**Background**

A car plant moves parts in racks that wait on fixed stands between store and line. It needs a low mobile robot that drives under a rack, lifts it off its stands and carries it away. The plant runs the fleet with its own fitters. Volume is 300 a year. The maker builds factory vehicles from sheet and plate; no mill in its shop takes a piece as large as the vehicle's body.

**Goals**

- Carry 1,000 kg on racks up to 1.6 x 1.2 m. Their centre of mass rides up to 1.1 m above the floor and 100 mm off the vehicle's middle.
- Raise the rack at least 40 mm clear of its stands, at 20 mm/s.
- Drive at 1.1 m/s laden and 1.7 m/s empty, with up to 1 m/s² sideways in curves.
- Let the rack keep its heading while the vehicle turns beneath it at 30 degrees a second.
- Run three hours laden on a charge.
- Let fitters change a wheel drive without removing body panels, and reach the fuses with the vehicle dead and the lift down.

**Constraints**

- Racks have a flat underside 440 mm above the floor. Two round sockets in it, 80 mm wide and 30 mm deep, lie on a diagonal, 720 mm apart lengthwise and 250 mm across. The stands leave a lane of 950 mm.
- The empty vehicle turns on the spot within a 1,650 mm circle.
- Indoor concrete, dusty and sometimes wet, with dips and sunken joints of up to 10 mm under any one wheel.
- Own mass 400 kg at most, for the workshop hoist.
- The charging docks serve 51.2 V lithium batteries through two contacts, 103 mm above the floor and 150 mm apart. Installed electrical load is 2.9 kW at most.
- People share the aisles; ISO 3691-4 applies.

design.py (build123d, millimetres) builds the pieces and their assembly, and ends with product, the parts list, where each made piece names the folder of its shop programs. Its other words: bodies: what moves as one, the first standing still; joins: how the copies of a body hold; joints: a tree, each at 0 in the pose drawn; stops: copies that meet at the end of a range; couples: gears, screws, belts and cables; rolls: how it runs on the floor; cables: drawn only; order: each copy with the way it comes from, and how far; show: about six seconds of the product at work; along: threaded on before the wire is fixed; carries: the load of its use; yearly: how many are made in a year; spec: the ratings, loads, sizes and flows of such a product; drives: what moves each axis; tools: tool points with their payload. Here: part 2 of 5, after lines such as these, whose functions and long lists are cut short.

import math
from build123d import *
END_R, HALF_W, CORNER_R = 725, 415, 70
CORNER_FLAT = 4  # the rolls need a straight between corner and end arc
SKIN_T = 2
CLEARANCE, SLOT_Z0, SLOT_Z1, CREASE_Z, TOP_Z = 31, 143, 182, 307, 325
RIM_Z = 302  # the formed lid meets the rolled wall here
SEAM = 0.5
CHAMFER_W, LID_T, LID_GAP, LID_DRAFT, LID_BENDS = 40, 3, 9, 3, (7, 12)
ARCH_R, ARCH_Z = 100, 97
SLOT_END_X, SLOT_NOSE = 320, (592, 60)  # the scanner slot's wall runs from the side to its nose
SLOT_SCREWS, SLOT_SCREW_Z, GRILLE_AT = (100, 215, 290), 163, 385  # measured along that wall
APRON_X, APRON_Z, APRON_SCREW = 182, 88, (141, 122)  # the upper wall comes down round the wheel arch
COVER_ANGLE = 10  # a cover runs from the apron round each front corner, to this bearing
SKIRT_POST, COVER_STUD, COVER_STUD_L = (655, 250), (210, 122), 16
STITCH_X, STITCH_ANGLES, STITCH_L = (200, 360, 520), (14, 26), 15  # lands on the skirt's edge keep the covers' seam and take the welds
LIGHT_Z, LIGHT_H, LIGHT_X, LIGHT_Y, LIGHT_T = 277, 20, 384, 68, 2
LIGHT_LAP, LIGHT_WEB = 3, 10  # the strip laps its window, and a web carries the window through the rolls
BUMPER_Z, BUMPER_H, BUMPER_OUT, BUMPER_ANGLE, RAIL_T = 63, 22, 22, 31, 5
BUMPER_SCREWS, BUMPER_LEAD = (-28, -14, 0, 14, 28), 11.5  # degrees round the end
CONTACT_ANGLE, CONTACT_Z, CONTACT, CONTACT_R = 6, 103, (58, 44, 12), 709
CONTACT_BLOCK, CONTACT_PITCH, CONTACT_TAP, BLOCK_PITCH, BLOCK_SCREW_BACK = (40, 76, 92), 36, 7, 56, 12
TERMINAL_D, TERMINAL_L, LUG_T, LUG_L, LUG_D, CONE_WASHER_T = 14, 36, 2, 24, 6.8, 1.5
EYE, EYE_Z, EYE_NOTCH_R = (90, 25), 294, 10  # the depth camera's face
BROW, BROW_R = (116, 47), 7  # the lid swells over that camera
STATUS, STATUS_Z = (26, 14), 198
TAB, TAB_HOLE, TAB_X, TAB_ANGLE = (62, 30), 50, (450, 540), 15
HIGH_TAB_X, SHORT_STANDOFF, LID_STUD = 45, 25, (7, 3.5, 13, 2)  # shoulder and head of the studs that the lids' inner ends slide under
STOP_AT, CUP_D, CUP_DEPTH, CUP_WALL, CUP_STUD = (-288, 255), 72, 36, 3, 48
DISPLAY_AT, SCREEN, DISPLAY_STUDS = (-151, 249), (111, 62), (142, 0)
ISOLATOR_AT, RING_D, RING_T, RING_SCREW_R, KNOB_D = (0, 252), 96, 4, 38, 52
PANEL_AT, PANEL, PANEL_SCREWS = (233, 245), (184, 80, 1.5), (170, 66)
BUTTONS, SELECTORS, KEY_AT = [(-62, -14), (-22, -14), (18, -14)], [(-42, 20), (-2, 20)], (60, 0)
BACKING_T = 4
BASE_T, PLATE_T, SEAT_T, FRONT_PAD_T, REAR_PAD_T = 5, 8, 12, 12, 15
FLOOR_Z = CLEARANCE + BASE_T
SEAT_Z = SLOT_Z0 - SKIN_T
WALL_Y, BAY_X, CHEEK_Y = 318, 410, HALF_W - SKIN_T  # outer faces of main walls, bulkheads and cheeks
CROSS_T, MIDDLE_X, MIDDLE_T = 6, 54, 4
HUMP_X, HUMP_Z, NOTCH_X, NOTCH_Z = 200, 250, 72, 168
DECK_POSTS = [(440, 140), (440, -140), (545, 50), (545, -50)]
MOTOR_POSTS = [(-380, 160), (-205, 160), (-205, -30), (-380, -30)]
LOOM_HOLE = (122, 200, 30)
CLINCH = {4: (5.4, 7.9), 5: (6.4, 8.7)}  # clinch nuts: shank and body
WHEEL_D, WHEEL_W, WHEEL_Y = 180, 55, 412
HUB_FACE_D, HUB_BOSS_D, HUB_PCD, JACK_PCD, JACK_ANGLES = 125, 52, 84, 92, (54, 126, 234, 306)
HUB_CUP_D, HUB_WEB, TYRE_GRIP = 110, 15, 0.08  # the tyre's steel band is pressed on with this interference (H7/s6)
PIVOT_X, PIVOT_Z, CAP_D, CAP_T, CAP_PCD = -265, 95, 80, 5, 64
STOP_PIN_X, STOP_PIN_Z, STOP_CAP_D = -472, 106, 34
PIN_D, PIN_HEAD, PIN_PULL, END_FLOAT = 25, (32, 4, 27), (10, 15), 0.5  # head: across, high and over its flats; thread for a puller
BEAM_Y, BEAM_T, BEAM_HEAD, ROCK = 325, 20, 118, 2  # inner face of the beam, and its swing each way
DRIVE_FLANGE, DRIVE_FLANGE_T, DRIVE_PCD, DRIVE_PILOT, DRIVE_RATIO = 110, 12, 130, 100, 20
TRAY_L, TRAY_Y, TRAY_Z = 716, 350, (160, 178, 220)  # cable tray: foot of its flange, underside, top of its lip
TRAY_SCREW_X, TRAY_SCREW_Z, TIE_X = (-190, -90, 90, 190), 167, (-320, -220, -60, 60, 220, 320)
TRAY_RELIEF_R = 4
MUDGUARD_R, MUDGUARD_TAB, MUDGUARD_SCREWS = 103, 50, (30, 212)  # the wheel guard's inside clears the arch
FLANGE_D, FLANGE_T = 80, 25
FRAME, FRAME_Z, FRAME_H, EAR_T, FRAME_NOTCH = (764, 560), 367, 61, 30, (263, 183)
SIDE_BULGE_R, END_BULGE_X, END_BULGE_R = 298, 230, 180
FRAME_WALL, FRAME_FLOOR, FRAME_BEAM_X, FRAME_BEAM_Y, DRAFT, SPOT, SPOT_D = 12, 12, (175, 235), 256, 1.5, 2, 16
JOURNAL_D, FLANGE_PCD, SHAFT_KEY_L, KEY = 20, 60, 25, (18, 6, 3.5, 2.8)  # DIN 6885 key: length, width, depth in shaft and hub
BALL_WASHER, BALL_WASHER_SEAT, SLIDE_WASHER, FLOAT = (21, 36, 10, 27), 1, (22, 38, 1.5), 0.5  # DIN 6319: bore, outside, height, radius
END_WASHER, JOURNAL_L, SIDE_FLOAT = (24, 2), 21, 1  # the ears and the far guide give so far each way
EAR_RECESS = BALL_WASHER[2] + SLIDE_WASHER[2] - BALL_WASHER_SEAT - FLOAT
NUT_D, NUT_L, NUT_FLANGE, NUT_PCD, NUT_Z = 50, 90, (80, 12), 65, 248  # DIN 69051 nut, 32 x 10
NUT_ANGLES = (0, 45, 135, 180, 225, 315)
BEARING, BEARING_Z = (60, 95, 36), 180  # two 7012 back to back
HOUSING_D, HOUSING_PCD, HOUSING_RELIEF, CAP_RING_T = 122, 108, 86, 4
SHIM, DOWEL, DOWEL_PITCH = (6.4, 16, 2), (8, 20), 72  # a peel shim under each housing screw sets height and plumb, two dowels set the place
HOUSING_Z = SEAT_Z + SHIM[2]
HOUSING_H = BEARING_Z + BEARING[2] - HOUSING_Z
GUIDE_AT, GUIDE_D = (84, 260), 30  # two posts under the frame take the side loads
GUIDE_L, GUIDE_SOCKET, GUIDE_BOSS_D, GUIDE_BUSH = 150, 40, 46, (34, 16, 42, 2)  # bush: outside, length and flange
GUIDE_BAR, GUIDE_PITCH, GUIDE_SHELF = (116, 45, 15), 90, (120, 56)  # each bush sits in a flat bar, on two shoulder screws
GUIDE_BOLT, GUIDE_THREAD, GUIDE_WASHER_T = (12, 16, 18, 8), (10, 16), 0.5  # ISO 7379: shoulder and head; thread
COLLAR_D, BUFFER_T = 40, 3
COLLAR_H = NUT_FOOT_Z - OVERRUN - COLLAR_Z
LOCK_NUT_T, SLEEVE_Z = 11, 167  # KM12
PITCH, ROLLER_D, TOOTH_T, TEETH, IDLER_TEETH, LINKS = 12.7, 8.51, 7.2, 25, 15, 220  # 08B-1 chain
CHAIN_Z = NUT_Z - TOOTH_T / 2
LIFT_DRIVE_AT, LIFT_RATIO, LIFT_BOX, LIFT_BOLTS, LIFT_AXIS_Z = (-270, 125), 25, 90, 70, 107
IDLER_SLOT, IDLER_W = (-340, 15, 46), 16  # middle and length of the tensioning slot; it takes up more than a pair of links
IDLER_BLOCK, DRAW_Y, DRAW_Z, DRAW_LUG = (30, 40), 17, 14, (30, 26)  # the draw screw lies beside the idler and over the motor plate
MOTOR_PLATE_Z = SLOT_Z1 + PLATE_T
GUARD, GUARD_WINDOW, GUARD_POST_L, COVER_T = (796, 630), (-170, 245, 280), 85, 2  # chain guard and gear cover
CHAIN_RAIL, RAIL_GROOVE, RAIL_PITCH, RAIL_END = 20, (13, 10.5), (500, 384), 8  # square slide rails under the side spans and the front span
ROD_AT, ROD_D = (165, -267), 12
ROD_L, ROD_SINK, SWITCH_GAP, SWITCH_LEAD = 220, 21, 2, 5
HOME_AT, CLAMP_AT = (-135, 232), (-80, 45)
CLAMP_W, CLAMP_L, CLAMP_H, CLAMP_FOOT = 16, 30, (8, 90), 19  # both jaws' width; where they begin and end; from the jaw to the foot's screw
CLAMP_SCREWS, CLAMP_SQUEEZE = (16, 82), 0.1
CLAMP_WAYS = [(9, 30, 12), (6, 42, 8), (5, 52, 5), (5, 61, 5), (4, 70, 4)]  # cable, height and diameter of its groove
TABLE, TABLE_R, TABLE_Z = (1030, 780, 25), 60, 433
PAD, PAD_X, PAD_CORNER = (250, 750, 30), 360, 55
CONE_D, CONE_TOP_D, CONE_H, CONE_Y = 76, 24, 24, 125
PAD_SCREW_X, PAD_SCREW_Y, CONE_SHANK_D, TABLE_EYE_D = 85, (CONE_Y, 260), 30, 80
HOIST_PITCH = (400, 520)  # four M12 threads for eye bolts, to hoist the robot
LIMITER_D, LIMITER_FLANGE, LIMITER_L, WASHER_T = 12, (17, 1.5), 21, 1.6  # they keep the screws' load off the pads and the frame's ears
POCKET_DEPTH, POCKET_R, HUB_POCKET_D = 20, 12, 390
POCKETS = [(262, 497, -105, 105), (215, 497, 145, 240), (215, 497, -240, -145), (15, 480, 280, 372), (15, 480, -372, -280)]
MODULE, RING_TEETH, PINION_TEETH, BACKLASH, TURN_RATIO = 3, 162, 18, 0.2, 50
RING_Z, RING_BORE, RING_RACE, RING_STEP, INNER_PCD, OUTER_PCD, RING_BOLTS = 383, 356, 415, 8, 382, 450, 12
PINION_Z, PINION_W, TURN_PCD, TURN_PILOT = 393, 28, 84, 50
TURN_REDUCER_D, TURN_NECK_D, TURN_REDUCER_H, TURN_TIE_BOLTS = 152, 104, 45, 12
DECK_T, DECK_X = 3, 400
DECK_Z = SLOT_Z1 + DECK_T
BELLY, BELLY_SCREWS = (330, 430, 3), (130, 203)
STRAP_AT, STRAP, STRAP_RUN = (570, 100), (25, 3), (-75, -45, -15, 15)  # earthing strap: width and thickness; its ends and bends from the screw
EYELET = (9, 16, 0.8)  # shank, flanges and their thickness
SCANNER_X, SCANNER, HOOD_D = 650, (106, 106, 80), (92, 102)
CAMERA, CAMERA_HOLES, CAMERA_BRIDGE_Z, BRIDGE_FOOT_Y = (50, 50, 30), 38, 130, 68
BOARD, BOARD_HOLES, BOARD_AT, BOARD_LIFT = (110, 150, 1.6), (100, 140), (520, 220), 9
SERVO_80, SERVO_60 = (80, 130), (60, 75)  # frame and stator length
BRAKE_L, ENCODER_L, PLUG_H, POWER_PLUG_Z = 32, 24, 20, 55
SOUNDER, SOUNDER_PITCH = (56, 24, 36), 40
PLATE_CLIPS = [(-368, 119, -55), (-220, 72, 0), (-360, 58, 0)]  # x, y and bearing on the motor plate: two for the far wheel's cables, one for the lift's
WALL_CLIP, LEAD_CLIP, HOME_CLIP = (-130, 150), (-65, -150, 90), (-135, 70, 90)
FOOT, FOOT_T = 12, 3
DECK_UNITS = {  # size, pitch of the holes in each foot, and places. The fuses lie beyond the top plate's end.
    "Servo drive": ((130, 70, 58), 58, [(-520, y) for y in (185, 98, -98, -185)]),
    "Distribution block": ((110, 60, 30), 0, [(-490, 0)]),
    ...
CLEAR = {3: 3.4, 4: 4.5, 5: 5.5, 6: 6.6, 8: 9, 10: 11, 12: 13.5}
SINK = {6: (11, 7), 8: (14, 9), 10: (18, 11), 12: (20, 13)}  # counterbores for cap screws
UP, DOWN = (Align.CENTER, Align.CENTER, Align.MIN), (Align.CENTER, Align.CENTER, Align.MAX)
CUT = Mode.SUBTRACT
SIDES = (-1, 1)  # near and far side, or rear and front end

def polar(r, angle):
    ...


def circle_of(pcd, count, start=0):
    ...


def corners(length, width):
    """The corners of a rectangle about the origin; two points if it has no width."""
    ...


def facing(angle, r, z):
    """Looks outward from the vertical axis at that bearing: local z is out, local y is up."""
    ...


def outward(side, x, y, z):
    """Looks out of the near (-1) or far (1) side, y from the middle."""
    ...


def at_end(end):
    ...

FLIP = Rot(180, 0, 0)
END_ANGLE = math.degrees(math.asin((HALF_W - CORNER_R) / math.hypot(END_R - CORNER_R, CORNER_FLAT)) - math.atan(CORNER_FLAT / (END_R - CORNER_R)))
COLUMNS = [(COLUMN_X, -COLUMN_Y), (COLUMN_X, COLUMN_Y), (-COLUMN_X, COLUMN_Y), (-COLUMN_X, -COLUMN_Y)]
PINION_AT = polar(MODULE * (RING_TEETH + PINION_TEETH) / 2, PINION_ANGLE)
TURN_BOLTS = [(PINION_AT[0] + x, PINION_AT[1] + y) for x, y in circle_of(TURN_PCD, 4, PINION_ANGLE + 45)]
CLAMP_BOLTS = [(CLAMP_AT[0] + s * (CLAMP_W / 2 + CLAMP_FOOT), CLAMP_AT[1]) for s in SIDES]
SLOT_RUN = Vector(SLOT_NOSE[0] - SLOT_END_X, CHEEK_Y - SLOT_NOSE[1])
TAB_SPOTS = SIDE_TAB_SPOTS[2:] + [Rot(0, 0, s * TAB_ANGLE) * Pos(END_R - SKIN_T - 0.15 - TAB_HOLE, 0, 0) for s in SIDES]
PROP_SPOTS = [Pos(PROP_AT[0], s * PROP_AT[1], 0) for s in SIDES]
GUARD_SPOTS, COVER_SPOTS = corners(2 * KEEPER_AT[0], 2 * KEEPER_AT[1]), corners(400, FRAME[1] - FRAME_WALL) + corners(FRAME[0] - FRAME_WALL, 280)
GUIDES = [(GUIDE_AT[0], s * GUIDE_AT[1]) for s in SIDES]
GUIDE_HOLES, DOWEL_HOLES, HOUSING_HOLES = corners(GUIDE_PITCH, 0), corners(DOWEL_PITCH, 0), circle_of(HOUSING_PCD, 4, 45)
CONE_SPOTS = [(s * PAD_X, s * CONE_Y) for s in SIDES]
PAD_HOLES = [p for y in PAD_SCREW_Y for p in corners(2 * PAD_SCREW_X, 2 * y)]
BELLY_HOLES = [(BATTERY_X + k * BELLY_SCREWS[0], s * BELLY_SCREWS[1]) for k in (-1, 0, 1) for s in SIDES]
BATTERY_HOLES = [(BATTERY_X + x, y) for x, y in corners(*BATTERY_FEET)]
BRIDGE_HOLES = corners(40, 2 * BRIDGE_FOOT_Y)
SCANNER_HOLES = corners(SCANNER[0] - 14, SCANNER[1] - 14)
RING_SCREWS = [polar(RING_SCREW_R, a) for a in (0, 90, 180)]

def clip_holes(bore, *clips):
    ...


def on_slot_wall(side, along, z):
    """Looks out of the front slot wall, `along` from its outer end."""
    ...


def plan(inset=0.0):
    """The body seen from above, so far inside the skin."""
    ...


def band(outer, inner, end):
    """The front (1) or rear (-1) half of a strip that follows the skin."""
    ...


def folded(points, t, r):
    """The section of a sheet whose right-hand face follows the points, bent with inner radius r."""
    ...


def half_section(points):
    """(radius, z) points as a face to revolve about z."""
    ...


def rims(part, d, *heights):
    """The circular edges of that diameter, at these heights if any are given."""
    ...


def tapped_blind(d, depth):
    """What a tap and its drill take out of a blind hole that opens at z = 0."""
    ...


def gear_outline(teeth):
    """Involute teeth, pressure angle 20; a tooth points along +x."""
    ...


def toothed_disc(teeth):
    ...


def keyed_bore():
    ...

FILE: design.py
def make_cable_tray():
    """Drawn for the far side. It carries the looms past the wheel; the battery's leads cross its lip in the notches."""
    foot, floor, lip = TRAY_Z
    with BuildPart() as tray:
        extrude(Plane.YZ * folded([(WALL_Y + SKIN_T, foot), (WALL_Y + SKIN_T, floor), (TRAY_Y, floor), (TRAY_Y, lip)], SKIN_T, SKIN_T), TRAY_L / 2, both=True)
        with BuildSketch(Plane(outward(1, 0, TRAY_Y, lip))):
            with GridLocations(2 * LOOM_HOLE[0], 0, 2, 1):
                RectangleRounded(50, 60, 8)
        extrude(amount=4, both=True, mode=CUT)
        with BuildSketch(Plane(outward(1, 0, WALL_Y, foot))):  # the flange follows the main wall's notch, which the wheel's reducer rises into
            RectangleRounded(2 * NOTCH_X, 2 * (NOTCH_Z - foot), TRAY_RELIEF_R)
        extrude(amount=4, both=True, mode=CUT)
        with BuildSketch(Plane.XY.offset(floor)):  # for cable ties
            with Locations(*[(x, (WALL_Y + TRAY_Y) / 2) for x in TIE_X]), GridLocations(0, 12, 1, 2):
                Rectangle(6, 3)
        extrude(amount=SKIN_T, mode=CUT)
        with Locations(*[outward(1, x, WALL_Y, TRAY_SCREW_Z) for x in TRAY_SCREW_X]):
            Cylinder(CLEAR[5] / 2, 8, mode=CUT)
        with Locations(*MUDGUARD_SPOTS):
            Cylinder(CLINCH[4][0] / 2, 8, mode=CUT)
    return tray.part


MUDGUARD_SPOTS = [outward(1, s * MUDGUARD_SCREWS[0] / 2, TRAY_Y, MUDGUARD_SCREWS[1]) for s in SIDES]


def make_wheel_guard():
    """Drawn for the far side. Five facets roof the wheel from the tray's lip to the skin, and keep its spray from the electrics."""
    inner, top = TRAY_Y + 2 * SKIN_T, ARCH_Z + MUDGUARD_R
    facets = [(x, ARCH_Z + z) for x, z in (polar(MUDGUARD_R / math.cos(math.radians(18)), a) for a in range(180, -1, -36))]
    with BuildPart() as guard:
        extrude(Plane.XZ.offset(-inner) * folded(facets, SKIN_T, SKIN_T), CHEEK_Y - SEAM - inner, dir=(0, 1, 0))
        extrude(Plane.YZ * folded([(TRAY_Y, TRAY_Z[2]), (TRAY_Y, top), (inner + 5, top)], SKIN_T, SKIN_T), MUDGUARD_TAB / 2, both=True)
        with Locations(*MUDGUARD_SPOTS):
            Cylinder(CLEAR[4] / 2, 8, mode=CUT)
    return guard.part

# ======================================================================= Lift
def make_guide_post():
    """Stands in a deep socket of the lift frame, whose underside is z = 0, and slides in one short bush."""
    with BuildPart() as bar:
        with Locations((0, 0, GUIDE_SOCKET)):
            Cylinder(GUIDE_D / 2 - 0.02, GUIDE_SOCKET + GUIDE_L, align=DOWN)  # f7, hardened and ground
            add(tapped_blind(12, 26), mode=CUT)
        chamfer(rims(bar, GUIDE_D - 0.04, -GUIDE_L), 3)
        chamfer(rims(bar, GUIDE_D - 0.04, GUIDE_SOCKET), 1)
    return bar.part


GUIDE_EYE_D = GUIDE_BOLT[0] + 0.1


def guide_bar(slot):
    """Holds a guide bush. The rear shoulder screw fits its eye and the front one stands in the slot. It has play under their heads, so it squares itself to the post."""
    with BuildPart() as bar:
        Box(*GUIDE_BAR, align=UP)
        Hole(GUIDE_BUSH[0] / 2)  # H7
        chamfer(rims(bar, GUIDE_BUSH[0], GUIDE_BAR[2]), 1)
        with Locations(GUIDE_HOLES[0]):
            Hole(GUIDE_EYE_D / 2)
        extrude(Pos(*GUIDE_HOLES[1]) * slot, GUIDE_BAR[2], mode=CUT)
    return bar.part


def make_guide_plate():
    """The near guide: its slot lies lengthwise, so it holds its post both ways."""
    with BuildSketch() as slot:
        SlotCenterToCenter(2, GUIDE_EYE_D)
    return guide_bar(slot.sketch)


def make_guide_link():
    """The far guide: its slot lies crosswise, so it swings about its eye. It holds the frame against turning, and follows the pitch of the posts."""
    with BuildSketch() as slot:
        SlotOverall(GUIDE_BOLT[0] + 4 * SIDE_FLOAT, GUIDE_BOLT[0] + 1, rotation=90)
    return guide_bar(slot.sketch)


def make_lift_buffer():
    with BuildPart() as buffer:
        Cylinder(COLLAR_D / 2 + 1, BUFFER_T, align=UP)
        Hole(10)
    return buffer.part


def make_stop_collar():
    """On a ball screw's foot: it meets the nut at the top of the stroke and the buffer at the bottom."""
    with BuildPart() as collar:
        Cylinder(COLLAR_D / 2, COLLAR_H, align=UP)
        chamfer(collar.edges().filter_by(GeomType.CIRCLE), 1)
        with Locations(FLIP):
            CounterBoreHole(CLEAR[10] / 2, SINK[10][0] / 2, SINK[10][1])
        with Locations((0, 0, COLLAR_H)):
            Cylinder(JOURNAL_D / 2, 8, align=DOWN, mode=CUT)
        chamfer(rims(collar, JOURNAL_D, COLLAR_H), 0.5)
    return collar.part


def make_lift_housing():
    with BuildPart() as housing:
        Cylinder(HOUSING_D / 2, HOUSING_H, align=UP)
        Hole(COLLAR_D / 2 + 3)
        with Locations((0, 0, HOUSING_H)):
            Cylinder(BEARING[1] / 2, BEARING[2], align=DOWN, mode=CUT)  # H7
            Cylinder(HOUSING_RELIEF / 2, HOUSING_H + HOUSING_Z - SLEEVE_Z + 3, align=DOWN, mode=CUT)
        chamfer(rims(housing, HOUSING_D) + rims(housing, BEARING[1], HOUSING_H), 0.8)
        with Locations(*DOWEL_HOLES):
            Hole(DOWEL[0] / 2 + 0.05)
        with Locations(*HOUSING_HOLES):
            Hole(CLEAR[6] / 2)
    return housing.part


def make_bearing_cap():
    with BuildPart() as cap:
        Cylinder(HOUSING_D / 2 + 1, CAP_RING_T, align=UP)
        Hole(HOUSING_RELIEF / 2)
        with Locations(*HOUSING_HOLES):
            Hole(CLEAR[6] / 2)
    return cap.part


SLEEVE_H = NUT_Z - TOOTH_T - SLEEVE_Z
SLEEVE_SEAT = BEARING_Z - SLEEVE_Z
NUT_HOLES = [polar(NUT_PCD / 2, a) for a in NUT_ANGLES]


def make_nut_sleeve():
    """Turns in the bearings with the ball nut in its bore; M60 x 2 at its foot."""
    with BuildPart() as sleeve:
        Cylinder(BEARING[0] / 2, SLEEVE_H, align=UP)
        with Locations((0, 0, SLEEVE_SEAT + 3)):
            Cylinder(BEARING[0] / 2 + 0.01, BEARING[2], align=UP)  # m5
        with Locations((0, 0, SLEEVE_SEAT + BEARING[2])):
            Cylinder(35, 3, align=UP)
        with Locations((0, 0, SLEEVE_H)):
            Cylinder(NUT_FLANGE[0] / 2, SLEEVE_H - SLEEVE_SEAT - BEARING[2] - 3, align=DOWN)
        with BuildSketch(Plane.XY.offset(SLEEVE_SEAT - 1)):  # thread relief
            Circle(BEARING[0] / 2)
            Circle(BEARING[0] / 2 - 1.5, mode=CUT)
        extrude(amount=4, mode=CUT)
        Hole(NUT_D / 2)  # H7
        chamfer(rims(sleeve, BEARING[0], 0), 1.5)
        chamfer(rims(sleeve, NUT_D, SLEEVE_H) + rims(sleeve, NUT_FLANGE[0], SLEEVE_H), 0.5)
        with Locations((0, 0, SLEEVE_H)), Locations(*NUT_HOLES):
            add(tapped_blind(8, 13), mode=CUT)
    return sleeve.part


def make_nut_sprocket():
    with BuildPart() as sprocket:
        with Locations((0, 0, TOOTH_T / 2)):
            add(toothed_disc(TEETH))
        Hole(NUT_D / 2 + 0.05)
        with Locations(*NUT_HOLES):
            Hole(CLEAR[8] / 2)
    return sprocket.part


def make_screw_flange():
    """Keyed and clamped on a ball screw's head; the spherical washer lies in its top."""
    with BuildPart() as flange:
        Cylinder(FLANGE_D / 2, FLANGE_T, align=UP)
        Hole(JOURNAL_D / 2)
        with Locations((0, 0, FLANGE_T)):
            Cylinder(BALL_WASHER[1] / 2 + 0.1, BALL_WASHER_SEAT, align=DOWN, mode=CUT)
            Cylinder(END_WASHER[0] / 2 + 1.5, FLANGE_T - JOURNAL_L - 0.5, align=DOWN, mode=CUT)
        chamfer(rims(flange, FLANGE_D), 1)
        chamfer(rims(flange, JOURNAL_D, 0), 0.5)
        extrude(keyed_bore(), FLANGE_T, mode=CUT)
        with Locations(*FLANGE_HOLES):
            Hole(4)
    return flange.part


FLANGE_HOLES = circle_of(FLANGE_PCD, 4, 45)


def chain_rail(pitch):
    """The chain slides on its pins' ends in the groove, so it meets each sprocket level."""
    with BuildPart() as rail:
        Box(pitch + 2 * RAIL_END, CHAIN_RAIL, CHAIN_RAIL, align=UP)
        with Locations((0, 0, CHAIN_RAIL)):
            Box(2 * pitch, *RAIL_GROOVE, align=DOWN, mode=CUT)
        with Locations((0, 0, CHAIN_RAIL - RAIL_GROOVE[1])), GridLocations(pitch, 0, 2, 1):
            CounterBoreHole(CLEAR[5] / 2, 5, CHAIN_RAIL - RAIL_GROOVE[1] - RAIL_SCREW_Z)
    return rail.part


RAIL_SCREW_Z = 5


def make_side_rail():
    return chain_rail(RAIL_PITCH[0])


def make_front_rail():
    return chain_rail(RAIL_PITCH[1])


def make_motor_plate():
    xs, ys = zip(*MOTOR_POSTS)
    with BuildPart() as plate:
        with BuildSketch():
            with Locations(((min(xs) + max(xs)) / 2, (min(ys) + max(ys)) / 2 + 1)):
                RectangleRounded(max(xs) - min(xs) + 30, max(ys) - min(ys) + 32, 12)
            with Locations(IDLER_SLOT[:2]):
                SlotCenterToCenter(IDLER_SLOT[2], CLEAR[12], mode=CUT)
            with Locations((LIFT_DRIVE_AT[0], LIFT_DRIVE_AT[1] - LIFT_BOX / 2 - POWER_PLUG_Z)):  # over the motor's plug
                RectangleRounded(60, 70, 15, mode=CUT)
        extrude(amount=PLATE_T)
        with Locations(*MOTOR_POSTS):
            Hole(CLEAR[8] / 2)
        with Locations(*clip_holes(15, *PLATE_CLIPS)):
            Hole(2.5)
        with Locations(LIFT_DRIVE_AT):
            Hole(30.2)
            with Locations(*corners(LIFT_BOLTS, LIFT_BOLTS)):
                Hole(CLEAR[8] / 2)
    return plate.part


IDLER_WASHER_T = 2.5
IDLER_SPACER_L = CHAIN_Z - IDLER_W / 2 - IDLER_WASHER_T - MOTOR_PLATE_Z


def make_idler_spacer():
    """Carries the idler along its slot; the draw screw runs through it beside the idler's bolt."""
    with BuildPart() as spacer:
        with Locations((0, DRAW_Y / 2)):
            Box(*IDLER_BLOCK, IDLER_SPACER_L, align=UP)
        Hole(6.25)
        with Locations(Pos(0, DRAW_Y, 0) * facing(0, 0, DRAW_Z)):
            Hole(4)
    return spacer.part


def make_draw_lug():
    """Drawn as (y, z). Welded on the motor plate's rear edge, under the draw screw's head."""
    with BuildPart() as lug:
        with BuildSketch() as outline:
            Rectangle(*DRAW_LUG, align=(Align.CENTER, Align.MIN))
            fillet(outline.vertices().group_by(Axis.Y)[-1], 8)
        extrude(amount=PLATE_T)
        with Locations((0, DRAW_Z)):
            Hole(CLEAR[8] / 2)
    return lug.part


def frame_outline(ears, grow=0.0):
    """The lift frame from above, with or without its four ears."""
    with BuildSketch() as outline:
        Rectangle(FRAME[0] + 2 * grow, 2 * (FRAME[1] / 2 if ears else FRAME_NOTCH[1]) + 2 * grow)
        Rectangle(2 * (FRAME_NOTCH[0] + grow), FRAME[1] + 2 * grow)
        Circle(SIDE_BULGE_R + grow)
        with GridLocations(2 * END_BULGE_X, 0, 2, 1):
            Circle(END_BULGE_R + grow)
        fillet(outline.vertices(), 10)
    return outline.sketch


def frame_pocket():
    """The frame's hollow. The middle of each long side, where it bends most, is a thick beam with a boss for a guide post."""
    thick, thin = FRAME_BEAM_X
    with BuildSketch() as pocket:
        add(frame_outline(False, -FRAME_WALL))
        for s in SIDES:
            half = [(thick, s * FRAME_BEAM_Y), (thin, s * FRAME[1] / 2), (thin, s * FRAME[1])]
            Polygon(*half, *[(-x, y) for x, y in half[::-1]], align=None, mode=CUT)
        with Locations(*GUIDES):
            Circle(GUIDE_BOSS_D / 2, mode=CUT)
        fillet(pocket.vertices().filter_by(lambda v: abs(v.X) < thin and abs(v.Y) > FRAME_BEAM_Y - 1), 10)
    return pocket.sketch


RING_SEAT = (RING_BORE - 8, RING_RACE + 5)


def lift_frame_block(stock=0.0):
    """The frame's outside; the underside is z = 0."""
    top = Plane.XY.offset(FRAME_H + stock)
    with BuildPart() as block:
        extrude(top * frame_outline(False), FRAME_H + 2 * stock, dir=(0, 0, -1), taper=DRAFT)
        extrude(top * frame_outline(True), EAR_T + SPOT + stock, dir=(0, 0, -1), taper=DRAFT)
    return block.part


def lift_frame_casting(stock=0.0):
    """A356, sand cast face down over a core and heat treated to T6. stock lies on rim, underside and ring seat, which are milled."""
    top = Plane.XY.offset(FRAME_H + stock)
    with BuildPart() as frame:
        add(lift_frame_block(stock))
        extrude(top * frame_pocket(), FRAME_H + stock - FRAME_FLOOR, dir=(0, 0, -1), taper=DRAFT, mode=CUT)
        fillet(frame.edges().filter_by_position(Axis.Z, FRAME_FLOOR - 0.1, FRAME_FLOOR + 0.1), 4)
        inner, outer, rise = RING_SEAT[0] / 2, RING_SEAT[1] / 2, RING_Z - FRAME_Z - FRAME_FLOOR
        high = rise + stock
        revolve(half_section([(inner - rise, FRAME_FLOOR), (outer + rise, FRAME_FLOOR), (outer - stock, FRAME_FLOOR + high), (inner + stock, FRAME_FLOOR + high)]), Axis.Z)
    return frame.part


def make_lift_frame():
    with BuildPart() as frame:
        add(lift_frame_casting())
        with Locations((0, 0, FRAME_H - EAR_T)), Locations(*COLUMNS):  # seats of the screw flanges
            Cylinder(FLANGE_D / 2 + 2, 2 * SPOT, align=DOWN, mode=CUT)
        with Locations((0, 0, FRAME_H - EAR_T)), Locations(*COLUMNS):  # for the sliding washers
            Cylinder(SLIDE_WASHER[1] / 2 + 0.1, EAR_RECESS, align=UP, mode=CUT)
        with Locations((0, 0, FRAME_H)), Locations(*COLUMNS), Locations(*FLANGE_HOLES):  # wide round the flange screws' sleeves
            CounterBoreHole(LIMITER_D / 2 + SIDE_FLOAT, SINK[12][0] / 2, EAR_SINK)
        with Locations((0, 0, FRAME_H)), Locations(*GUIDES):
            CounterBoreHole(CLEAR[12] / 2, SINK[12][0] / 2, SINK[12][1])
        with Locations((*ROD_AT, FRAME_H)):
            CounterBoreHole(CLEAR[6] / 2, SINK[6][0] / 2, ROD_SINK)
        with Locations(*GUIDES):  # sockets of the guide posts
            Cylinder(GUIDE_D / 2, GUIDE_SOCKET, align=UP, mode=CUT)
        with Locations(*circle_of(INNER_PCD, RING_BOLTS, 15)):
            Hole(5)
        with Locations(PINION_AT):
            Hole(TURN_PILOT / 2)
        with Locations(HOME_AT):  # M18 x 1
            Hole(9)
        with Locations(*clip_holes(4, HOME_CLIP)):
            Hole(2.5)
        Hole(15)  # the rack camera looks up through here
        with Locations((0, 0, FRAME_H)), Locations(*COVER_SPOTS):
            add(tapped_blind(3, 8), mode=CUT)
        for d, spots in FRAME_FLOOR_HOLES:
            with Locations((0, 0, FRAME_FLOOR)), Locations(*spots):
                CounterBoreHole(CLEAR[d] / 2, SPOT_D / 2, SPOT)
    return frame.part


EAR_SINK = EAR_T + 2 * FLOAT - LIMITER_L + LIMITER_FLANGE[1]
FRAME_FLOOR_HOLES = [(6, TURN_BOLTS + CLAMP_BOLTS), (4, corners(CAMERA_HOLES, CAMERA_HOLES))]


def make_chain_guard():
    """Roofs chain and sprockets. With the lift raised it slides up the ball screws, out of the way."""
    with BuildPart() as guard:
        with BuildSketch():
            RectangleRounded(*GUARD, 40)
            with Locations((sum(GUARD_WINDOW[:2]) / 2, 0)):
                RectangleRounded(GUARD_WINDOW[1] - GUARD_WINDOW[0], 2 * GUARD_WINDOW[2], 20, mode=CUT)
            with Locations(PINION_AT):
                Circle(TURN_REDUCER_D / 2 + 6, mode=CUT)
        extrude(amount=COVER_T)
        with Locations(*COLUMNS):
            Hole(NUT_FLANGE[0] / 2 + 3)
        with Locations(*GUARD_SPOTS):
            Hole(CLEAR[5] / 2)
    return guard.part


def make_gear_cover():
    """Shuts the lift frame round the slewing ring, against fingers and dirt."""
    with BuildPart() as cover:
        extrude(frame_outline(False, -1), COVER_T, dir=(0, 0, 1))
        Hole(OUTER_PCD / 2 + 14)
        with Locations(HOME_AT, PINION_AT):
            Hole(10)
        with Locations((0, 0, COVER_T)), Locations(*COVER_SPOTS):
            CounterSinkHole(CLEAR[3] / 2, 3.36, counter_sink_angle=90)
    return cover.part


def make_switch_rod():
    """Hangs from the lift frame; its end passes the two limit switches."""
    with BuildPart() as rod:
        Cylinder(ROD_D / 2, ROD_L, align=DOWN)
        chamfer(rims(rod, ROD_D, -ROD_L), 1)
        add(tapped_blind(6, 12), mode=CUT)
    return rod.part


def make_cable_bracket():
    """Two of these angles hold a cable clamp's jaws between them. It is drawn hanging from its foot."""
    with BuildPart() as bracket:
        extrude(Plane.XZ * folded([(CLAMP_W / 2 + CLAMP_FOOT + 10, 0), (CLAMP_W / 2, 0), (CLAMP_W / 2, -CLAMP_H[1])], DECK_T, DECK_T + 1), CLAMP_L / 2, both=True)
        with Locations((CLAMP_W / 2 + CLAMP_FOOT, 0)):
            Hole(CLEAR[6] / 2)
        with Locations(*[facing(0, 0, -height) for height in CLAMP_SCREWS]):
            Hole(CLEAR[6] / 2)
    return bracket.part


def groove_floor(cable_d):
    return (CLAMP_W - (1 - CLAMP_SQUEEZE) * cable_d) / 2


def make_clamp_jaw():
    """Lies on its back, with the heights along x. Two screws draw a pair shut, and each cable's jacket is then squeezed by a tenth."""
    with BuildPart() as jaw:
        with Locations((sum(CLAMP_H) / 2, 0)):
            Box(CLAMP_H[1] - CLAMP_H[0], CLAMP_L, CLAMP_W / 2, align=UP)
        with BuildSketch(Plane.XZ):
            for d, height, groove in CLAMP_WAYS:
                with Locations((height, groove_floor(d) + groove / 2)):
                    Circle(groove / 2)
        extrude(amount=CLAMP_L, both=True, mode=CUT)
        with Locations(*[(height, 0) for height in CLAMP_SCREWS]):
            Hole(CLEAR[6] / 2)
    return jaw.part


# ======================================================================= Turntable
def make_pinion():
    with BuildPart() as pinion:
        extrude(gear_outline(PINION_TEETH), PINION_W, dir=(0, 0, 1))
        Hole(JOURNAL_D / 2)
        chamfer(rims(pinion, JOURNAL_D), 0.5)
        extrude(keyed_bore(), PINION_W, mode=CUT)
    return pinion.part


def table_pockets():
    with BuildSketch() as pockets:
        Circle(HUB_POCKET_D / 2)
        for x0, x1, y0, y1 in POCKETS:
            with Locations(*[(s * (x0 + x1) / 2, (y0 + y1) / 2) for s in SIDES]):
                RectangleRounded(x1 - x0, y1 - y0, POCKET_R)
    return pockets.sketch


TABLE_TAPS = [(s * PAD_X + x, y) for s in SIDES for x, y in PAD_HOLES]


def make_top_plate():
    with BuildPart() as plate:
        with BuildSketch():
            RectangleRounded(*TABLE[:2], TABLE_R)
        extrude(amount=TABLE[2])
        chamfer(plate.edges().group_by(Axis.Z)[-1], 1)
        extrude(table_pockets(), POCKET_DEPTH, mode=CUT)
        Hole(TABLE_EYE_D / 2)
        with Locations((0, 0, TABLE[2])), Locations(*circle_of(OUTER_PCD, RING_BOLTS, 15)):
            CounterBoreHole(CLEAR[10] / 2, SINK[10][0] / 2, SINK[10][1])
        with Locations(*TABLE_TAPS):
            Hole(4)
        with Locations(*corners(*HOIST_PITCH)):
            Hole(6)
        with Locations(*[Pos(*p) * FLIP for p in CONE_SPOTS]):
            CounterBoreHole(CLEAR[12] / 2, SINK[12][0] / 2, SINK[12][1])
        with Locations(Pos(*HOME_AT) * FLIP):  # a steel screw here is the home switch's target
            CounterSinkHole(4, 8.96, counter_sink_angle=90)
    return plate.part


def make_load_pad():
    with BuildPart() as pad:
        with BuildSketch() as outline:
            Rectangle(*PAD[:2])
            chamfer(outline.vertices(), PAD_CORNER)
        extrude(amount=PAD[2])
        with Locations((0, 0, PAD[2])), Locations(*PAD_HOLES):
            CounterBoreHole(LIMITER_D / 2 + 0.25, SINK[10][0] / 2, PAD[2] - LIMITER_L + LIMITER_FLANGE[1])
        with Locations((0, CONE_Y)):
            Hole(CONE_SHANK_D / 2 + 0.2)
    return pad.part


def make_locating_cone():
    """Stands on the top plate through the pad, and enters a socket of the rack."""
    seat = PAD[2] + 0.2
    with BuildPart() as cone:
        revolve(half_section([(0, 0), (CONE_SHANK_D / 2, 0), (CONE_SHANK_D / 2, seat), (CONE_D / 2, seat), (CONE_D / 2, seat + 3), (CONE_TOP_D / 2, seat + CONE_H), (0, seat + CONE_H)]), Axis.Z)
        fillet(rims(cone, CONE_TOP_D), 12)
        chamfer(rims(cone, CONE_SHANK_D, 0), 1)
        with Locations(FLIP):
            add(tapped_blind(12, 22), mode=CUT)
    return cone.part


# ======================================================================= Skirts, upper wall and lid
def skirt(end):
    """Rolled from one strip; it rises to the upper wall between the apron and the scanner slot."""
    with BuildPart() as sheet:
        extrude(Plane.XY.offset(CLEARANCE) * band(0, SKIN_T, end), SLOT_Z1 - SEAM - CLEARANCE, dir=(0, 0, 1))
        with Locations((end * (SLOT_END_X + END_R / 2), 0, SLOT_Z0)):
            Box(END_R, 2 * END_R, SLOT_Z1, align=UP, mode=CUT)
        with Locations(outward(-1, 0, 0, ARCH_Z)):
            Hole(ARCH_R)
        with Locations((0, 0, APRON_Z - SEAM)):
            Box(2 * (APRON_X + SEAM), 2 * END_R, SLOT_Z1, align=UP, mode=CUT)
        with Locations(*[at_end(end) * facing(a, END_R, BUMPER_Z) for a in BUMPER_SCREWS]):
            Cylinder(CLEAR[4] / 2, 10, mode=CUT)
        with Locations(at_end(end) * facing(BUMPER_LEAD, END_R, BUMPER_Z)):  # the safety edge's lead
            Cylinder(4, 10, mode=CUT)
    return sheet.part


def cover_room(side, seam=0.0):
    """The share of the front skirt that a corner cover takes."""
    with BuildPart() as room:
        with BuildSketch(Plane.XY.offset(APRON_Z - seam)):
            Polygon(*[(0, 0), polar(3 * END_R, side * (COVER_ANGLE - math.degrees(seam / END_R))), (0, side * END_R)][::side], align=None)
        extrude(amount=SLOT_Z1)
        if seam:
            with Locations(*[outward(side, x, HALF_W, APRON_Z) for x in STITCH_X], *[facing(side * a, END_R, APRON_Z) for a in STITCH_ANGLES]):
                Box(STITCH_L, 2 * seam, 10, align=(Align.CENTER, Align.MAX, Align.CENTER), mode=CUT)
    return room.part


def make_far_cover():
    """Stitch welded from inside to the front skirt and its shelf."""
    with BuildPart() as sheet:
        add(skirt(1))
        add(cover_room(1), mode=Mode.INTERSECT)
    return sheet.part


def make_near_cover():
    with BuildPart() as sheet:
        mirror(make_far_cover(), Plane.XZ)
    return sheet.part


def make_front_skirt():
    with BuildPart() as sheet:
        add(skirt(1))
        add([cover_room(side, SEAM) for side in SIDES], mode=CUT)
        with BuildSketch(*[Plane(facing(s * CONTACT_ANGLE, END_R, CONTACT_Z)) for s in SIDES]):
            RectangleRounded(CONTACT[0] + 8, CONTACT[1] + 6, 3)
        extrude(amount=8, both=True, mode=CUT)
    return sheet.part


def make_rear_skirt():
    with BuildPart() as sheet:
        add(skirt(-1))
        with Locations(outward(-1, PIVOT_X, 0, PIVOT_Z)):
            Hole(PIN_HEAD[0] / 2 + 3)  # the pivot pin comes out through here
            with Locations(*circle_of(CAP_PCD, 6, 30)):
                Hole(4)
        with Locations(outward(-1, STOP_PIN_X, 0, STOP_PIN_Z)):
            Hole(4.5)
    return sheet.part


SLOT_PATH = [(SLOT_END_X, -CHEEK_Y), (SLOT_NOSE[0], -SLOT_NOSE[1]), SLOT_NOSE, (SLOT_END_X, CHEEK_Y)]


def make_slot_shelf():
    """The floor of a scanner slot, with two upstands for the slot wall. Its underside is z = 0."""
    first, last = SLOT_SCREWS[0] - 15, SLOT_SCREWS[-1] + 15
    with BuildPart() as shelf:
        with BuildSketch():
            add(plan(SKIN_T))
            Polygon(*SLOT_PATH, (SLOT_END_X, END_R), (-2 * END_R, END_R), (-2 * END_R, -END_R), (SLOT_END_X, -END_R), align=None, mode=CUT)
        extrude(amount=SKIN_T, dir=(0, 0, 1))
        for side in SIDES:
            across = Plane(on_slot_wall(side, (first + last) / 2, 0) * Rot(0, -90, 0))
            extrude(across * folded([(-2 * SKIN_T, 34), (-2 * SKIN_T, 0), (2, 0)], SKIN_T, SKIN_T), (last - first) / 2, both=True)
            with Locations(*[on_slot_wall(side, along, SLOT_SCREW_Z - SEAT_Z) for along in SLOT_SCREWS]):
                Cylinder(CLINCH[4][0] / 2, 12, mode=CUT)
        with Locations(*[(SKIRT_POST[0], s * SKIRT_POST[1]) for s in SIDES]):
            Hole(3.75)
    return shelf.part

def make_slot_wall():
    foot = SLOT_Z0 + SKIN_T + 0.2
    with BuildPart() as wall:
        start, end = [(on_slot_wall(s, 1, 0).position.X, on_slot_wall(s, 1, 0).position.Y) for s in SIDES]
        extrude(Plane.XY.offset(foot) * folded([start, *SLOT_PATH[1:3], end], SKIN_T, SKIN_T), SLOT_Z1 - SEAM - foot, dir=(0, 0, 1))
        with Locations(*[on_slot_wall(s, along, SLOT_SCREW_Z) for s in SIDES for along in SLOT_SCREWS]):
            Cylinder(CLEAR[4] / 2, 12, mode=CUT)
        with BuildSketch(Plane(on_slot_wall(-1, GRILLE_AT, SLOT_SCREW_Z))):  # the sounder's grille
            with GridLocations(10, 13, 5, 2):
                SlotOverall(8, 6)
        extrude(amount=6, both=True, mode=CUT)
    return wall.part


LIGHT_ANGLE = math.degrees(math.asin((LIGHT_Y + LIGHT_H / 2) / END_R))
LIGHT_PLACES = [Pos(0, 0, LIGHT_Z) * turn for turn in (Rot(0, 0, 0), Rot(180, 0, 0), Rot(0, 180, 0), Rot(0, 0, 180))]


def light_window(height, web=0):
    """The room that a round-ended strip of this height takes round the front left corner, about z = 0."""
    x = LIGHT_X + LIGHT_H / 2
    with BuildPart() as window:
        with BuildSketch():
            Polygon((x, HALF_W + 20), (x, HALF_W - 40), polar(END_R - 40, LIGHT_ANGLE), polar(END_R + 20, LIGHT_ANGLE), (END_R + 20, HALF_W + 20), align=None)
        extrude(amount=height / 2, both=True)
        with Locations(outward(1, x, HALF_W, 0), facing(LIGHT_ANGLE, END_R, 0)):
            Cylinder(height / 2, 30)
        if web:
            with Locations(facing(END_ANGLE, END_R, 0)), Locations((CORNER_FLAT / 2, 0)):
                Box(web, 2 * height, 20, mode=CUT)
    return window.part


def upper_wall(end):
    with BuildPart() as sheet:
        extrude(Plane.XY.offset(APRON_Z) * band(0, SKIN_T, end), RIM_Z - APRON_Z, dir=(0, 0, 1))
        with Locations((end * (APRON_X + END_R / 2), 0, SLOT_Z1)):
            Box(END_R, 2 * END_R, SLOT_Z1, align=DOWN, mode=CUT)
        with Locations(outward(-1, end * APRON_SCREW[0], 0, APRON_SCREW[1])):
            Hole(5)
        with Locations(outward(-1, 0, 0, ARCH_Z)):
            Hole(ARCH_R)
        with Locations(*(LIGHT_PLACES[:2] if end > 0 else LIGHT_PLACES[2:])):
            add(light_window(LIGHT_H - 2 * LIGHT_LAP, LIGHT_WEB), mode=CUT)
        with Locations(outward(end, -end * STOP_AT[0], HALF_W, STOP_AT[1])):
            Cylinder(CUP_D / 2, 10, mode=CUT)
        with Locations(outward(-1, ISOLATOR_AT[0], HALF_W, ISOLATOR_AT[1])):
            Cylinder(15, 10, mode=CUT)
            with Locations(*RING_SCREWS):
                Cylinder(CLEAR[4] / 2, 10, mode=CUT)
        with BuildSketch(Plane(at_end(end) * facing(0, END_R, STATUS_Z))):  # shows the scanner's status lamps
            RectangleRounded(*STATUS, 3)
        extrude(amount=8, both=True, mode=CUT)
    return sheet.part


def make_front_wall():
    with BuildPart() as sheet:
        add(upper_wall(1))
        with BuildSketch(Plane(facing(0, END_R, EYE_Z))):
            SlotOverall(EYE[0] + 1, EYE[1] + 1)
        extrude(amount=8, both=True, mode=CUT)
        with BuildSketch(Plane(outward(-1, PANEL_AT[0], HALF_W, PANEL_AT[1]))):
            RectangleRounded(PANEL[0] + 3, PANEL[1] + 3, 8)
        extrude(amount=8, both=True, mode=CUT)
    return sheet.part


def make_rear_wall():
    with BuildPart() as sheet:
        add(upper_wall(-1))
        with BuildSketch(Plane(outward(-1, DISPLAY_AT[0], HALF_W, DISPLAY_AT[1]))):
            RectangleRounded(SCREEN[0] + 1, SCREEN[1] + 1, 1)
        extrude(amount=8, both=True, mode=CUT)
    return sheet.part


def make_wall_tab():
    """Welded inside the upper wall; it rests on a deck, or carries a clinch nut for a lid. The hole is the origin."""
    with BuildPart() as tab:
        with BuildSketch() as outline:
            with Locations((TAB_HOLE - TAB[0] / 2, 0)):
                Rectangle(*TAB)
            fillet(outline.vertices().group_by(Axis.X)[0], 8)
        extrude(amount=SKIN_T)
        Hole(CLINCH[5][0] / 2)
    return tab.part


EYE_SCREWS = [(END_R - EYE[1] / 2 - 4, s * 22.5) for s in SIDES]


def make_camera_shelf():
    with BuildPart() as shelf:
        with BuildSketch():
            Circle(END_R - SKIN_T)
            with Locations((END_R, 0)):
                RectangleRounded(64, 80, 5, mode=Mode.INTERSECT)
        extrude(amount=SKIN_T)
        with Locations(*EYE_SCREWS):
            Hole(CLEAR[3] / 2)
    return shelf.part


def make_panel_frame():
    """Welded behind the wall; the button plate lies on it."""
    with BuildPart() as frame:
        with BuildSketch():
            RectangleRounded(PANEL[0] + 20, PANEL[1] + 20, 8)
            RectangleRounded(PANEL[0] - 14, PANEL[1] - 8, 20, mode=CUT)
        extrude(amount=BACKING_T)
        with Locations(*corners(*PANEL_SCREWS)):
            Hole(2)
    return frame.part


def make_button_plate():
    with BuildPart() as plate:
        with BuildSketch():
            RectangleRounded(*PANEL[:2], 7)
        extrude(amount=PANEL[2])
        with Locations(*BUTTONS, KEY_AT):
            Hole(22.3 / 2)
        with Locations(*SELECTORS):
            Hole(16.2 / 2)
        with Locations(*corners(*PANEL_SCREWS)):
            Hole(CLEAR[4] / 2)
    return plate.part


def cup_form(wall):
    """The inside (wall 0) or outside of a stop button's cup."""
    with BuildPart() as form:
        with BuildSketch():
            Circle(CUP_D / 2 + wall)
        extrude(amount=-CUP_DEPTH - wall, taper=DRAFT)
        fillet(form.edges().sort_by(Axis.Z)[0], 5 + wall)
    return form.part


def make_stop_cup():
    """Sinks the stop button into the side. Its flange lies behind the wall at z = 0."""
    with BuildPart() as cup:
        with BuildSketch():
            Circle(CUP_D / 2 + 6)
            SlotCenterToCenter(2 * CUP_STUD, 20)
        extrude(amount=-CUP_WALL, taper=DRAFT)
        add(cup_form(CUP_WALL))
        fillet(cup.edges().filter_by_position(Axis.Z, -CUP_WALL - 0.1, -CUP_WALL + 0.1).sort_by_distance((0, 0, -CUP_WALL))[0], 0.8)
        add(cup_form(0), mode=CUT)
        Hole(22.5 / 2)
        with GridLocations(2 * CUP_STUD, 0, 2, 1):
            Hole(3.5)
    return cup.part


def make_isolator_ring():
    with BuildPart() as ring:
        Cylinder(RING_D / 2, RING_T, align=UP)
        Hole(KNOB_D / 2 + 2)
        chamfer(rims(ring, RING_D, RING_T), 1.5)
        with Locations(*RING_SCREWS):
            Hole(CLEAR[4] / 2)
    return ring.part


def make_light_strip():
    with BuildPart() as strip:
        extrude(band(-LIGHT_T, 0, 1), LIGHT_H, both=True)
        add(light_window(LIGHT_H), mode=Mode.INTERSECT)
    return strip.part


def lid_form(wall, foot, radii=LID_BENDS):
    """The lid's outside (wall 0) or inside, from the height `foot` up."""
    slope, lean = math.atan2(TOP_Z - CREASE_Z, CHAMFER_W), math.tan(math.radians(LID_DRAFT))
    crease, top, border = CREASE_Z - wall * math.tan((math.pi / 2 - slope) / 2), TOP_Z - wall, CHAMFER_W + 10
    bends = [(END_R - wall - (crease - RIM_Z) * lean, crease), (END_R - CHAMFER_W - wall * math.tan(slope / 2), top)]
    with BuildPart() as form:
        with BuildSketch(Plane.XZ) as section:
            Polygon((END_R - border, foot), (END_R - wall - (foot - RIM_Z) * lean, foot), *bends, (END_R - border, top), align=None)
            for bend, r in zip(bends, radii):
                fillet(section.vertices().sort_by_distance(bend)[0], r - wall)
        sweep(path=plan().wire())
        extrude(Plane.XY.offset(foot) * plan(border - 2), top - foot, dir=(0, 0, 1))
    return form.part


def brow_form(wall, foot, radius=BROW_R):
    """The outside (wall 0) or inside of the swelling over the depth camera, from the height `foot` up."""
    face, lean = END_R - wall - 1, BROW[1] * math.tan(math.radians(LID_DRAFT))
    with BuildPart() as form:
        with BuildSketch(Plane(facing(0, END_R, EYE_Z))):
            SlotOverall(BROW[0] - 2 * wall, BROW[1] - 2 * wall)
        extrude(amount=CHAMFER_W, both=True)
        with Locations((0, 0, RIM_Z)):
            Cone(face + lean, face - lean, 2 * BROW[1], rotation=(0, 0, 180), mode=Mode.INTERSECT)
        fillet(form.faces().filter_by(GeomType.CONE).edges(), radius - wall)
        split(bisect_by=Plane.XY.offset(foot))
    return form.part


LID_SPOTS = TAB_SPOTS[2:]  # all beyond the top plate
STUD_SLOT_END = HIGH_TAB_X + 2


def stud_slots():
    with BuildSketch() as slots:
        with GridLocations(0, 2 * (CHEEK_Y - TAB_HOLE), 1, 2):
            SlotCenterToCenter(2 * STUD_SLOT_END, LID_STUD[0] + 1)
    return slots.sketch


def lid_half(*forms):
    """Drawn as the front half. With its four screws out it slides off lengthwise, with the lift up or down."""
    with BuildPart() as lid:
        for form in forms:
            add(form(0, RIM_Z + SEAM))
        for form in forms:
            add(form(LID_T, RIM_Z - 1), mode=CUT)
        extrude(frame_outline(True, LID_GAP), TOP_Z + 1, dir=(0, 0, 1), mode=CUT)
        split(bisect_by=Plane.YZ.offset(SEAM))  # the seam between the halves
        with Locations(*[Pos(0, 0, TOP_Z) * spot for spot in LID_SPOTS]):
            Hole(3.25)
        extrude(Plane.XY.offset(TOP_Z) * stud_slots(), 2 * LID_T, both=True, mode=CUT)
    return lid.part


def make_rear_lid():
    return lid_half(lid_form)


EYE_NOTCH_Y, EYE_TOP_Z = EYE[0] / 2 - EYE_NOTCH_R, EYE_Z + EYE[1] / 2 + SEAM


def make_front_lid():
    with BuildPart() as lid:
        add(lid_half(lid_form, brow_form))
        with BuildSketch(Plane(facing(0, END_R, EYE_TOP_Z - EYE_NOTCH_R))):  # the top of the depth camera's window
            SlotCenterToCenter(2 * EYE_NOTCH_Y, 2 * EYE_NOTCH_R)
        extrude(amount=EYE[1], both=True, mode=CUT)
    return lid.part


# ======================================================================= Decks, battery fixing and charge contacts
def foot_holes(name):
    size, pitch, _ = DECK_UNITS[name]
    return corners(size[0] + FOOT, pitch)


def unit_screws(end):
    """Where the units on the front or rear deck are screwed down."""
    return [(x + a, y + b) for name, (_, _, places) in DECK_UNITS.items() for x, y in places if x * end > 0 for a, b in foot_holes(name)]


BOARD_SPOTS = [(BOARD_AT[0] + x, BOARD_AT[1] + y) for x, y in corners(*BOARD_HOLES)]
SOUNDER_PLACE = on_slot_wall(-1, GRILLE_AT, SLOT_Z1) * Pos(0, 0, -SOUNDER[1] / 2 - SKIN_T - 1) * Rot(-90, 0, 0)
SOUNDER_SPOTS = [SOUNDER_PLACE * Pos(x, y, 0) for x, y in corners(SOUNDER_PITCH, 0)]


def deck(end):
    """Roofs a scanner slot and carries the electrics of that end."""
    wing = (DECK_X, CHEEK_Y - (DECK_X - SLOT_END_X) * SLOT_RUN.Y / SLOT_RUN.X)
    with BuildPart() as sheet:
        with BuildSketch():
            add(plan(SKIN_T + 1))
            half = [wing, (SLOT_END_X, CHEEK_Y), (END_R, CHEEK_Y)]
            Polygon(*[(end * x, y) for x, y in half], *[(end * x, -y) for x, y in half[::-1]], align=None, mode=Mode.INTERSECT)
        extrude(amount=DECK_T, dir=(0, 0, 1))
        with Locations((end * SCANNER_X, 0)):
            Hole(HOOD_D[1] / 2 + 1)
        with Locations((end * SCANNER_X, 0)), Locations(*SCANNER_HOLES):
            Hole(CLEAR[4] / 2)
        with Locations(*unit_screws(end)):
            Hole(CLINCH[4][0] / 2)
        with Locations(*[(end * x, y) for x, y in DECK_POSTS]):
            Hole(CLEAR[8] / 2)
        with Locations(*[at_end(end) * spot for spot in TAB_SPOTS + PROP_SPOTS]):
            Hole(CLINCH[5][0] / 2)
    return sheet.part


def make_rear_deck():
    return deck(-1)


def make_front_deck():
    with BuildPart() as sheet:
        add(deck(1))
        with Locations(*BOARD_SPOTS):  # clinch standoffs M3
            Hole(2.1)
        with Locations(*SOUNDER_SPOTS):
            Hole(CLEAR[4] / 2)
    return sheet.part


def make_battery_tray():
    """Shuts the belly under the battery, which is screwed to it. With the robot on stands the two come down together. Its underside is z = 0."""
    with BuildPart() as tray:
        with BuildSketch():
            with Locations((MIDDLE_X + BELLY[0] / 2 + 5, 0)):
                RectangleRounded(*BELLY[:2], 12)
        extrude(amount=BELLY[2])
        with Locations(*BELLY_HOLES, *BATTERY_HOLES):
            Hole(CLEAR[6] / 2)
    return tray.part


def make_camera_bridge():
    y, foot, top = BRIDGE_FOOT_Y - 23, BRIDGE_FOOT_Y + 12, CAMERA_BRIDGE_Z - FLOOR_Z
    with BuildPart() as bridge:
        extrude(Plane.YZ * folded([(-foot, 0), (-y, 0), (-y, top), (y, top), (y, 0), (foot, 0)], DECK_T, DECK_T + 1), 32, both=True)
        with Locations(*BRIDGE_HOLES):
            Hole(CLEAR[6] / 2)
        with Locations(*corners(CAMERA_HOLES, CAMERA_HOLES)):
            Hole(CLEAR[4] / 2)
    return bridge.part


def make_contact_block():
    """Frames and insulates a charge contact, whose back is z = 0, and takes the docking push to the base plate. y is up."""
    depth, width, height = CONTACT_BLOCK
    with BuildPart() as block:
        with Locations((0, FLOOR_Z - CONTACT_Z, CONTACT[2])):
            Box(width, height, depth, align=(Align.CENTER, Align.MIN, Align.MAX))
        with BuildSketch():
            RectangleRounded(CONTACT[0] + 0.6, CONTACT[1] + 0.6, 3.3)
        extrude(amount=CONTACT[2], mode=CUT)
        Hole(TERMINAL_D / 2 + 1)
        with GridLocations(CONTACT_PITCH, 0, 2, 1):
            Hole(CLEAR[6] / 2)
        with Locations(Pos(0, 0, -BLOCK_SCREW_BACK) * Rot(90, 0, 0)), GridLocations(BLOCK_PITCH, 0, 2, 1):
            Hole(CLEAR[6] / 2)
    return block.part


def make_charge_contact():
    """Its back is z = 0. The outer threads hold it in the block, the middle one draws lug and terminal post onto it."""
    with BuildPart() as contact:
        with BuildSketch():
            RectangleRounded(*CONTACT[:2], 3)
        extrude(amount=CONTACT[2])
        with Locations(FLIP), GridLocations(CONTACT_PITCH / 2, 0, 3, 1):
            add(tapped_blind(6, CONTACT_TAP), mode=CUT)
    return contact.part


def make_terminal_post():
    """Carries the charge current through the block, from the contact's back to the cable's lug. No plastic lies in that clamp."""
    with BuildPart() as bar:
        Cylinder(TERMINAL_D / 2, TERMINAL_L, align=UP)
        Hole(CLEAR[6] / 2)
        chamfer(rims(bar, TERMINAL_D), 0.5)
    return bar.part


def make_io_board():
    with BuildPart() as board:
        Box(*BOARD, align=UP)
        with Locations(*corners(*BOARD_HOLES)):
            Hole(1.6)
    return board.part


# ======================================================================= Bought: fasteners. The seat is z = 0.
HEADS = {3: (5.5, 5.7, 2), 4: (7, 7.6, 2.5), 5: (8.5, 9.5, 3), 6: (10, 10.5, 4), 8: (13, 14, 5), 10: (16, 17.5, 6), 12: (18, 21, 8)}  # cap, button, key


def hexagon(flats):
    with BuildSketch() as section:
        RegularPolygon(flats / 2, 6, major_radius=False)
    return section.sketch


def socket_screw(profile, d, length, key):
    """profile runs from the shank round the head to its top."""
    with BuildPart() as screw:
        revolve(half_section([(0, -length), (0.42 * d, -length), (d / 2, 0.08 * d - length), *profile, (0, profile[-1][1])]), Axis.Z)
        extrude(Plane.XY.offset(profile[-1][1]) * hexagon(key), -0.35 * d, mode=CUT)
    return screw.part


def cap_screw(d, length):
    r = HEADS[d][0] / 2
    return socket_screw([(d / 2, 0), (r, 0), (r, 0.9 * d), (r - 0.1 * d, d)], d, length, 0.75 * d)


def button_screw(d, length):
    r, h = HEADS[d][1] / 2, 0.55 * d
    return socket_screw([(d / 2, 0), (r, 0), (r, 0.15 * h), (0.9 * r, 0.4 * h), (0.42 * r, h)], d, length, HEADS[d][2])


def sunk_screw(d, length):
    return socket_screw([(d / 2, -0.62 * d), (1.12 * d, 0)], d, length, HEADS[d][2])


def hex_bolt(d, length):
    with BuildPart() as bolt:
        extrude(hexagon(1.5 * d), 0.625 * d)
        Cylinder(d / 2, length, align=DOWN)
    return bolt.part


def hex_nut(d, flats, height, flange=0):
    with BuildPart() as nut:
        extrude(hexagon(flats), height)
        if flange:
            Cylinder(flange / 2, 0.8, align=UP)
        Hole(d / 2)
    return nut.part


def sleeve(bore, *steps):
    """A washer, bush or spacer: each step is (diameter, from z, to z)."""
    with BuildPart() as ring:
        for d, z0, z1 in steps:
            with Locations((0, 0, z0)):
                Cylinder(d / 2, z1 - z0, align=UP)
        if bore:
            Hole(bore / 2)
    return ring.part


def dowel_pin():
    with BuildPart() as pin:
        Cylinder(DOWEL[0] / 2, DOWEL[1], align=UP)
        chamfer(rims(pin, DOWEL[0]), 0.6)
    return pin.part


def key_bar(length):
    with BuildPart() as key:
        with BuildSketch():
            SlotOverall(length, KEY[1])
        extrude(amount=KEY[1])
    return key.part


PROP_L = TOP_Z - LID_T - DECK_Z
STANDOFF_L = PROP_L - SKIN_T


def hex_standoff(length):
    with BuildPart() as standoff:
        extrude(hexagon(8), length)
        Cylinder(2.5, 8, align=DOWN)
        with Locations((0, 0, length)):
            Hole(2.5, 10)
    return standoff.part


def clinch_nut(d):
    return sleeve(d, (CLINCH[d][0], -0.9, 0), (CLINCH[d][1], 0, 2))


def shoulder_screw(shoulder, length, head, height, d, thread_l):
    """The shoulder's seat is z = 0."""
    return socket_screw([(d / 2, 0), (shoulder / 2, 0), (shoulder / 2, length), (head / 2, length), (head / 2, length + height)], d, thread_l, HEADS[d][2])


def earthing_strap():
    """Trails on the floor, z = 0, between the front casters and drains the charge that the tyres gather. The base plate is masked under its eyelet."""
    width, t = STRAP
    under = CLEARANCE - EYELET[2] - t
    with BuildPart() as strap:
        extrude(Plane.XZ * folded(list(zip(STRAP_RUN, (0, 0, under, under))), t, 2 * t), width / 2, both=True)
        with Locations((0, 0, under)):
            Hole(EYELET[0] / 2)
    return strap.part


def strap_eyelet():
    shank, flange, t = EYELET
    return sleeve(6.4, (flange, 0, t), (shank, t, t + STRAP[1]), (flange, t + STRAP[1], 2 * t + STRAP[1]))


def cable_lug():
    """The palm lies on z = 0 and the barrel points along x."""
    with BuildPart() as lug:
        with BuildSketch():
            Circle(TERMINAL_D / 2)
            Rectangle(8, TERMINAL_D, align=(Align.MIN, Align.CENTER))
        extrude(amount=LUG_T)
        with BuildSketch(Plane.YZ.offset(8)), Locations((0, LUG_T / 2)):
            RectangleRounded(TERMINAL_D, LUG_T, 0.4)
        with BuildSketch(Plane.YZ.offset(LUG_L - 9)), Locations((0, LUG_D / 2)):
            RectangleRounded(LUG_D, LUG_D, LUG_D / 2 - 0.02)
        loft()
        with Locations(facing(0, LUG_L, LUG_D / 2)):
            Cylinder(LUG_D / 2, 9, align=DOWN)
            Cylinder(2.4, 9, align=DOWN, mode=CUT)
        Hole(3.2)
    return lug.part


# ======================================================================= Bought: gearmotors. A motor's face is z = 0, its plugs point to +y.
def servo_section(frame):
    with BuildSketch() as section:
        Rectangle(frame, frame)
        chamfer(section.vertices(), frame / 7)
    return section.sketch


def power_plug(frame):
    return Pos(0, frame / 2 + PLUG_H, -POWER_PLUG_Z) * Rot(-90, 0, 0)


def encoder_plug(frame, length, x=0):
    return Pos(x, frame / 2 + PLUG_H, -length - BRAKE_L - ENCODER_L / 2) * Rot(-90, 0, 0)


def servo_stator(frame, length):
    with BuildPart() as stator:
        extrude(servo_section(frame), -length)
        with Locations((0, 0, -10)):
            Cylinder(0.3 * frame + 0.4, length - 20, align=DOWN, mode=CUT)
        Hole(frame / 10 + 0.04)
        with Locations(power_plug(frame)):  # keyed, for the three phases and the brake
            Cylinder(11, PLUG_H, align=DOWN)
    return stator.part


def servo_rotor(frame, length):
    return sleeve(0, (frame / 5, -length - BRAKE_L - 10, 0.3 * frame), (0.6 * frame, 10.5 - length, -10.5))


def servo_brake(frame, length):
    with BuildPart() as brake:
        extrude(Plane.XY.offset(-length) * servo_section(frame), -BRAKE_L)
        Hole(frame / 10 + 0.1)
    return brake.part


def servo_encoder(frame, length, plugs=(0,)):
    with BuildPart() as encoder:
        with Locations((0, 0, -length - BRAKE_L)):
            Cylinder(frame / 2 - 2, ENCODER_L, align=DOWN)
            Cylinder(frame / 10 + 0.1, 11, align=DOWN, mode=CUT)
        with Locations(*[encoder_plug(frame, length, x) for x in plugs]):
            Cylinder(8, PLUG_H + 10, align=DOWN)
    return encoder.part


HUB_SEAT = WHEEL_Y - HUB_WEB - BEAM_Y
DRIVE_HOLES, HUB_HOLES = circle_of(DRIVE_PCD, 4, 45), circle_of(HUB_PCD, 5, 180)


def drive_reducer():
    """The flange's seat is z = 0."""
    with BuildPart() as case:
        with BuildSketch():
            RectangleRounded(DRIVE_FLANGE, DRIVE_FLANGE, 8)
        extrude(amount=-DRIVE_FLANGE_T)
        Cylinder(DRIVE_PILOT / 2 - 0.02, HUB_SEAT - 12.5, align=UP)
        chamfer(rims(case, DRIVE_PILOT - 0.04, HUB_SEAT - 12.5), 1)
        Cylinder(42, HUB_SEAT, align=UP, mode=CUT)
        Hole(SERVO_80[0] / 10 + 0.1)
        with Locations(*DRIVE_HOLES):
            Hole(CLEAR[8] / 2)
    return case.part
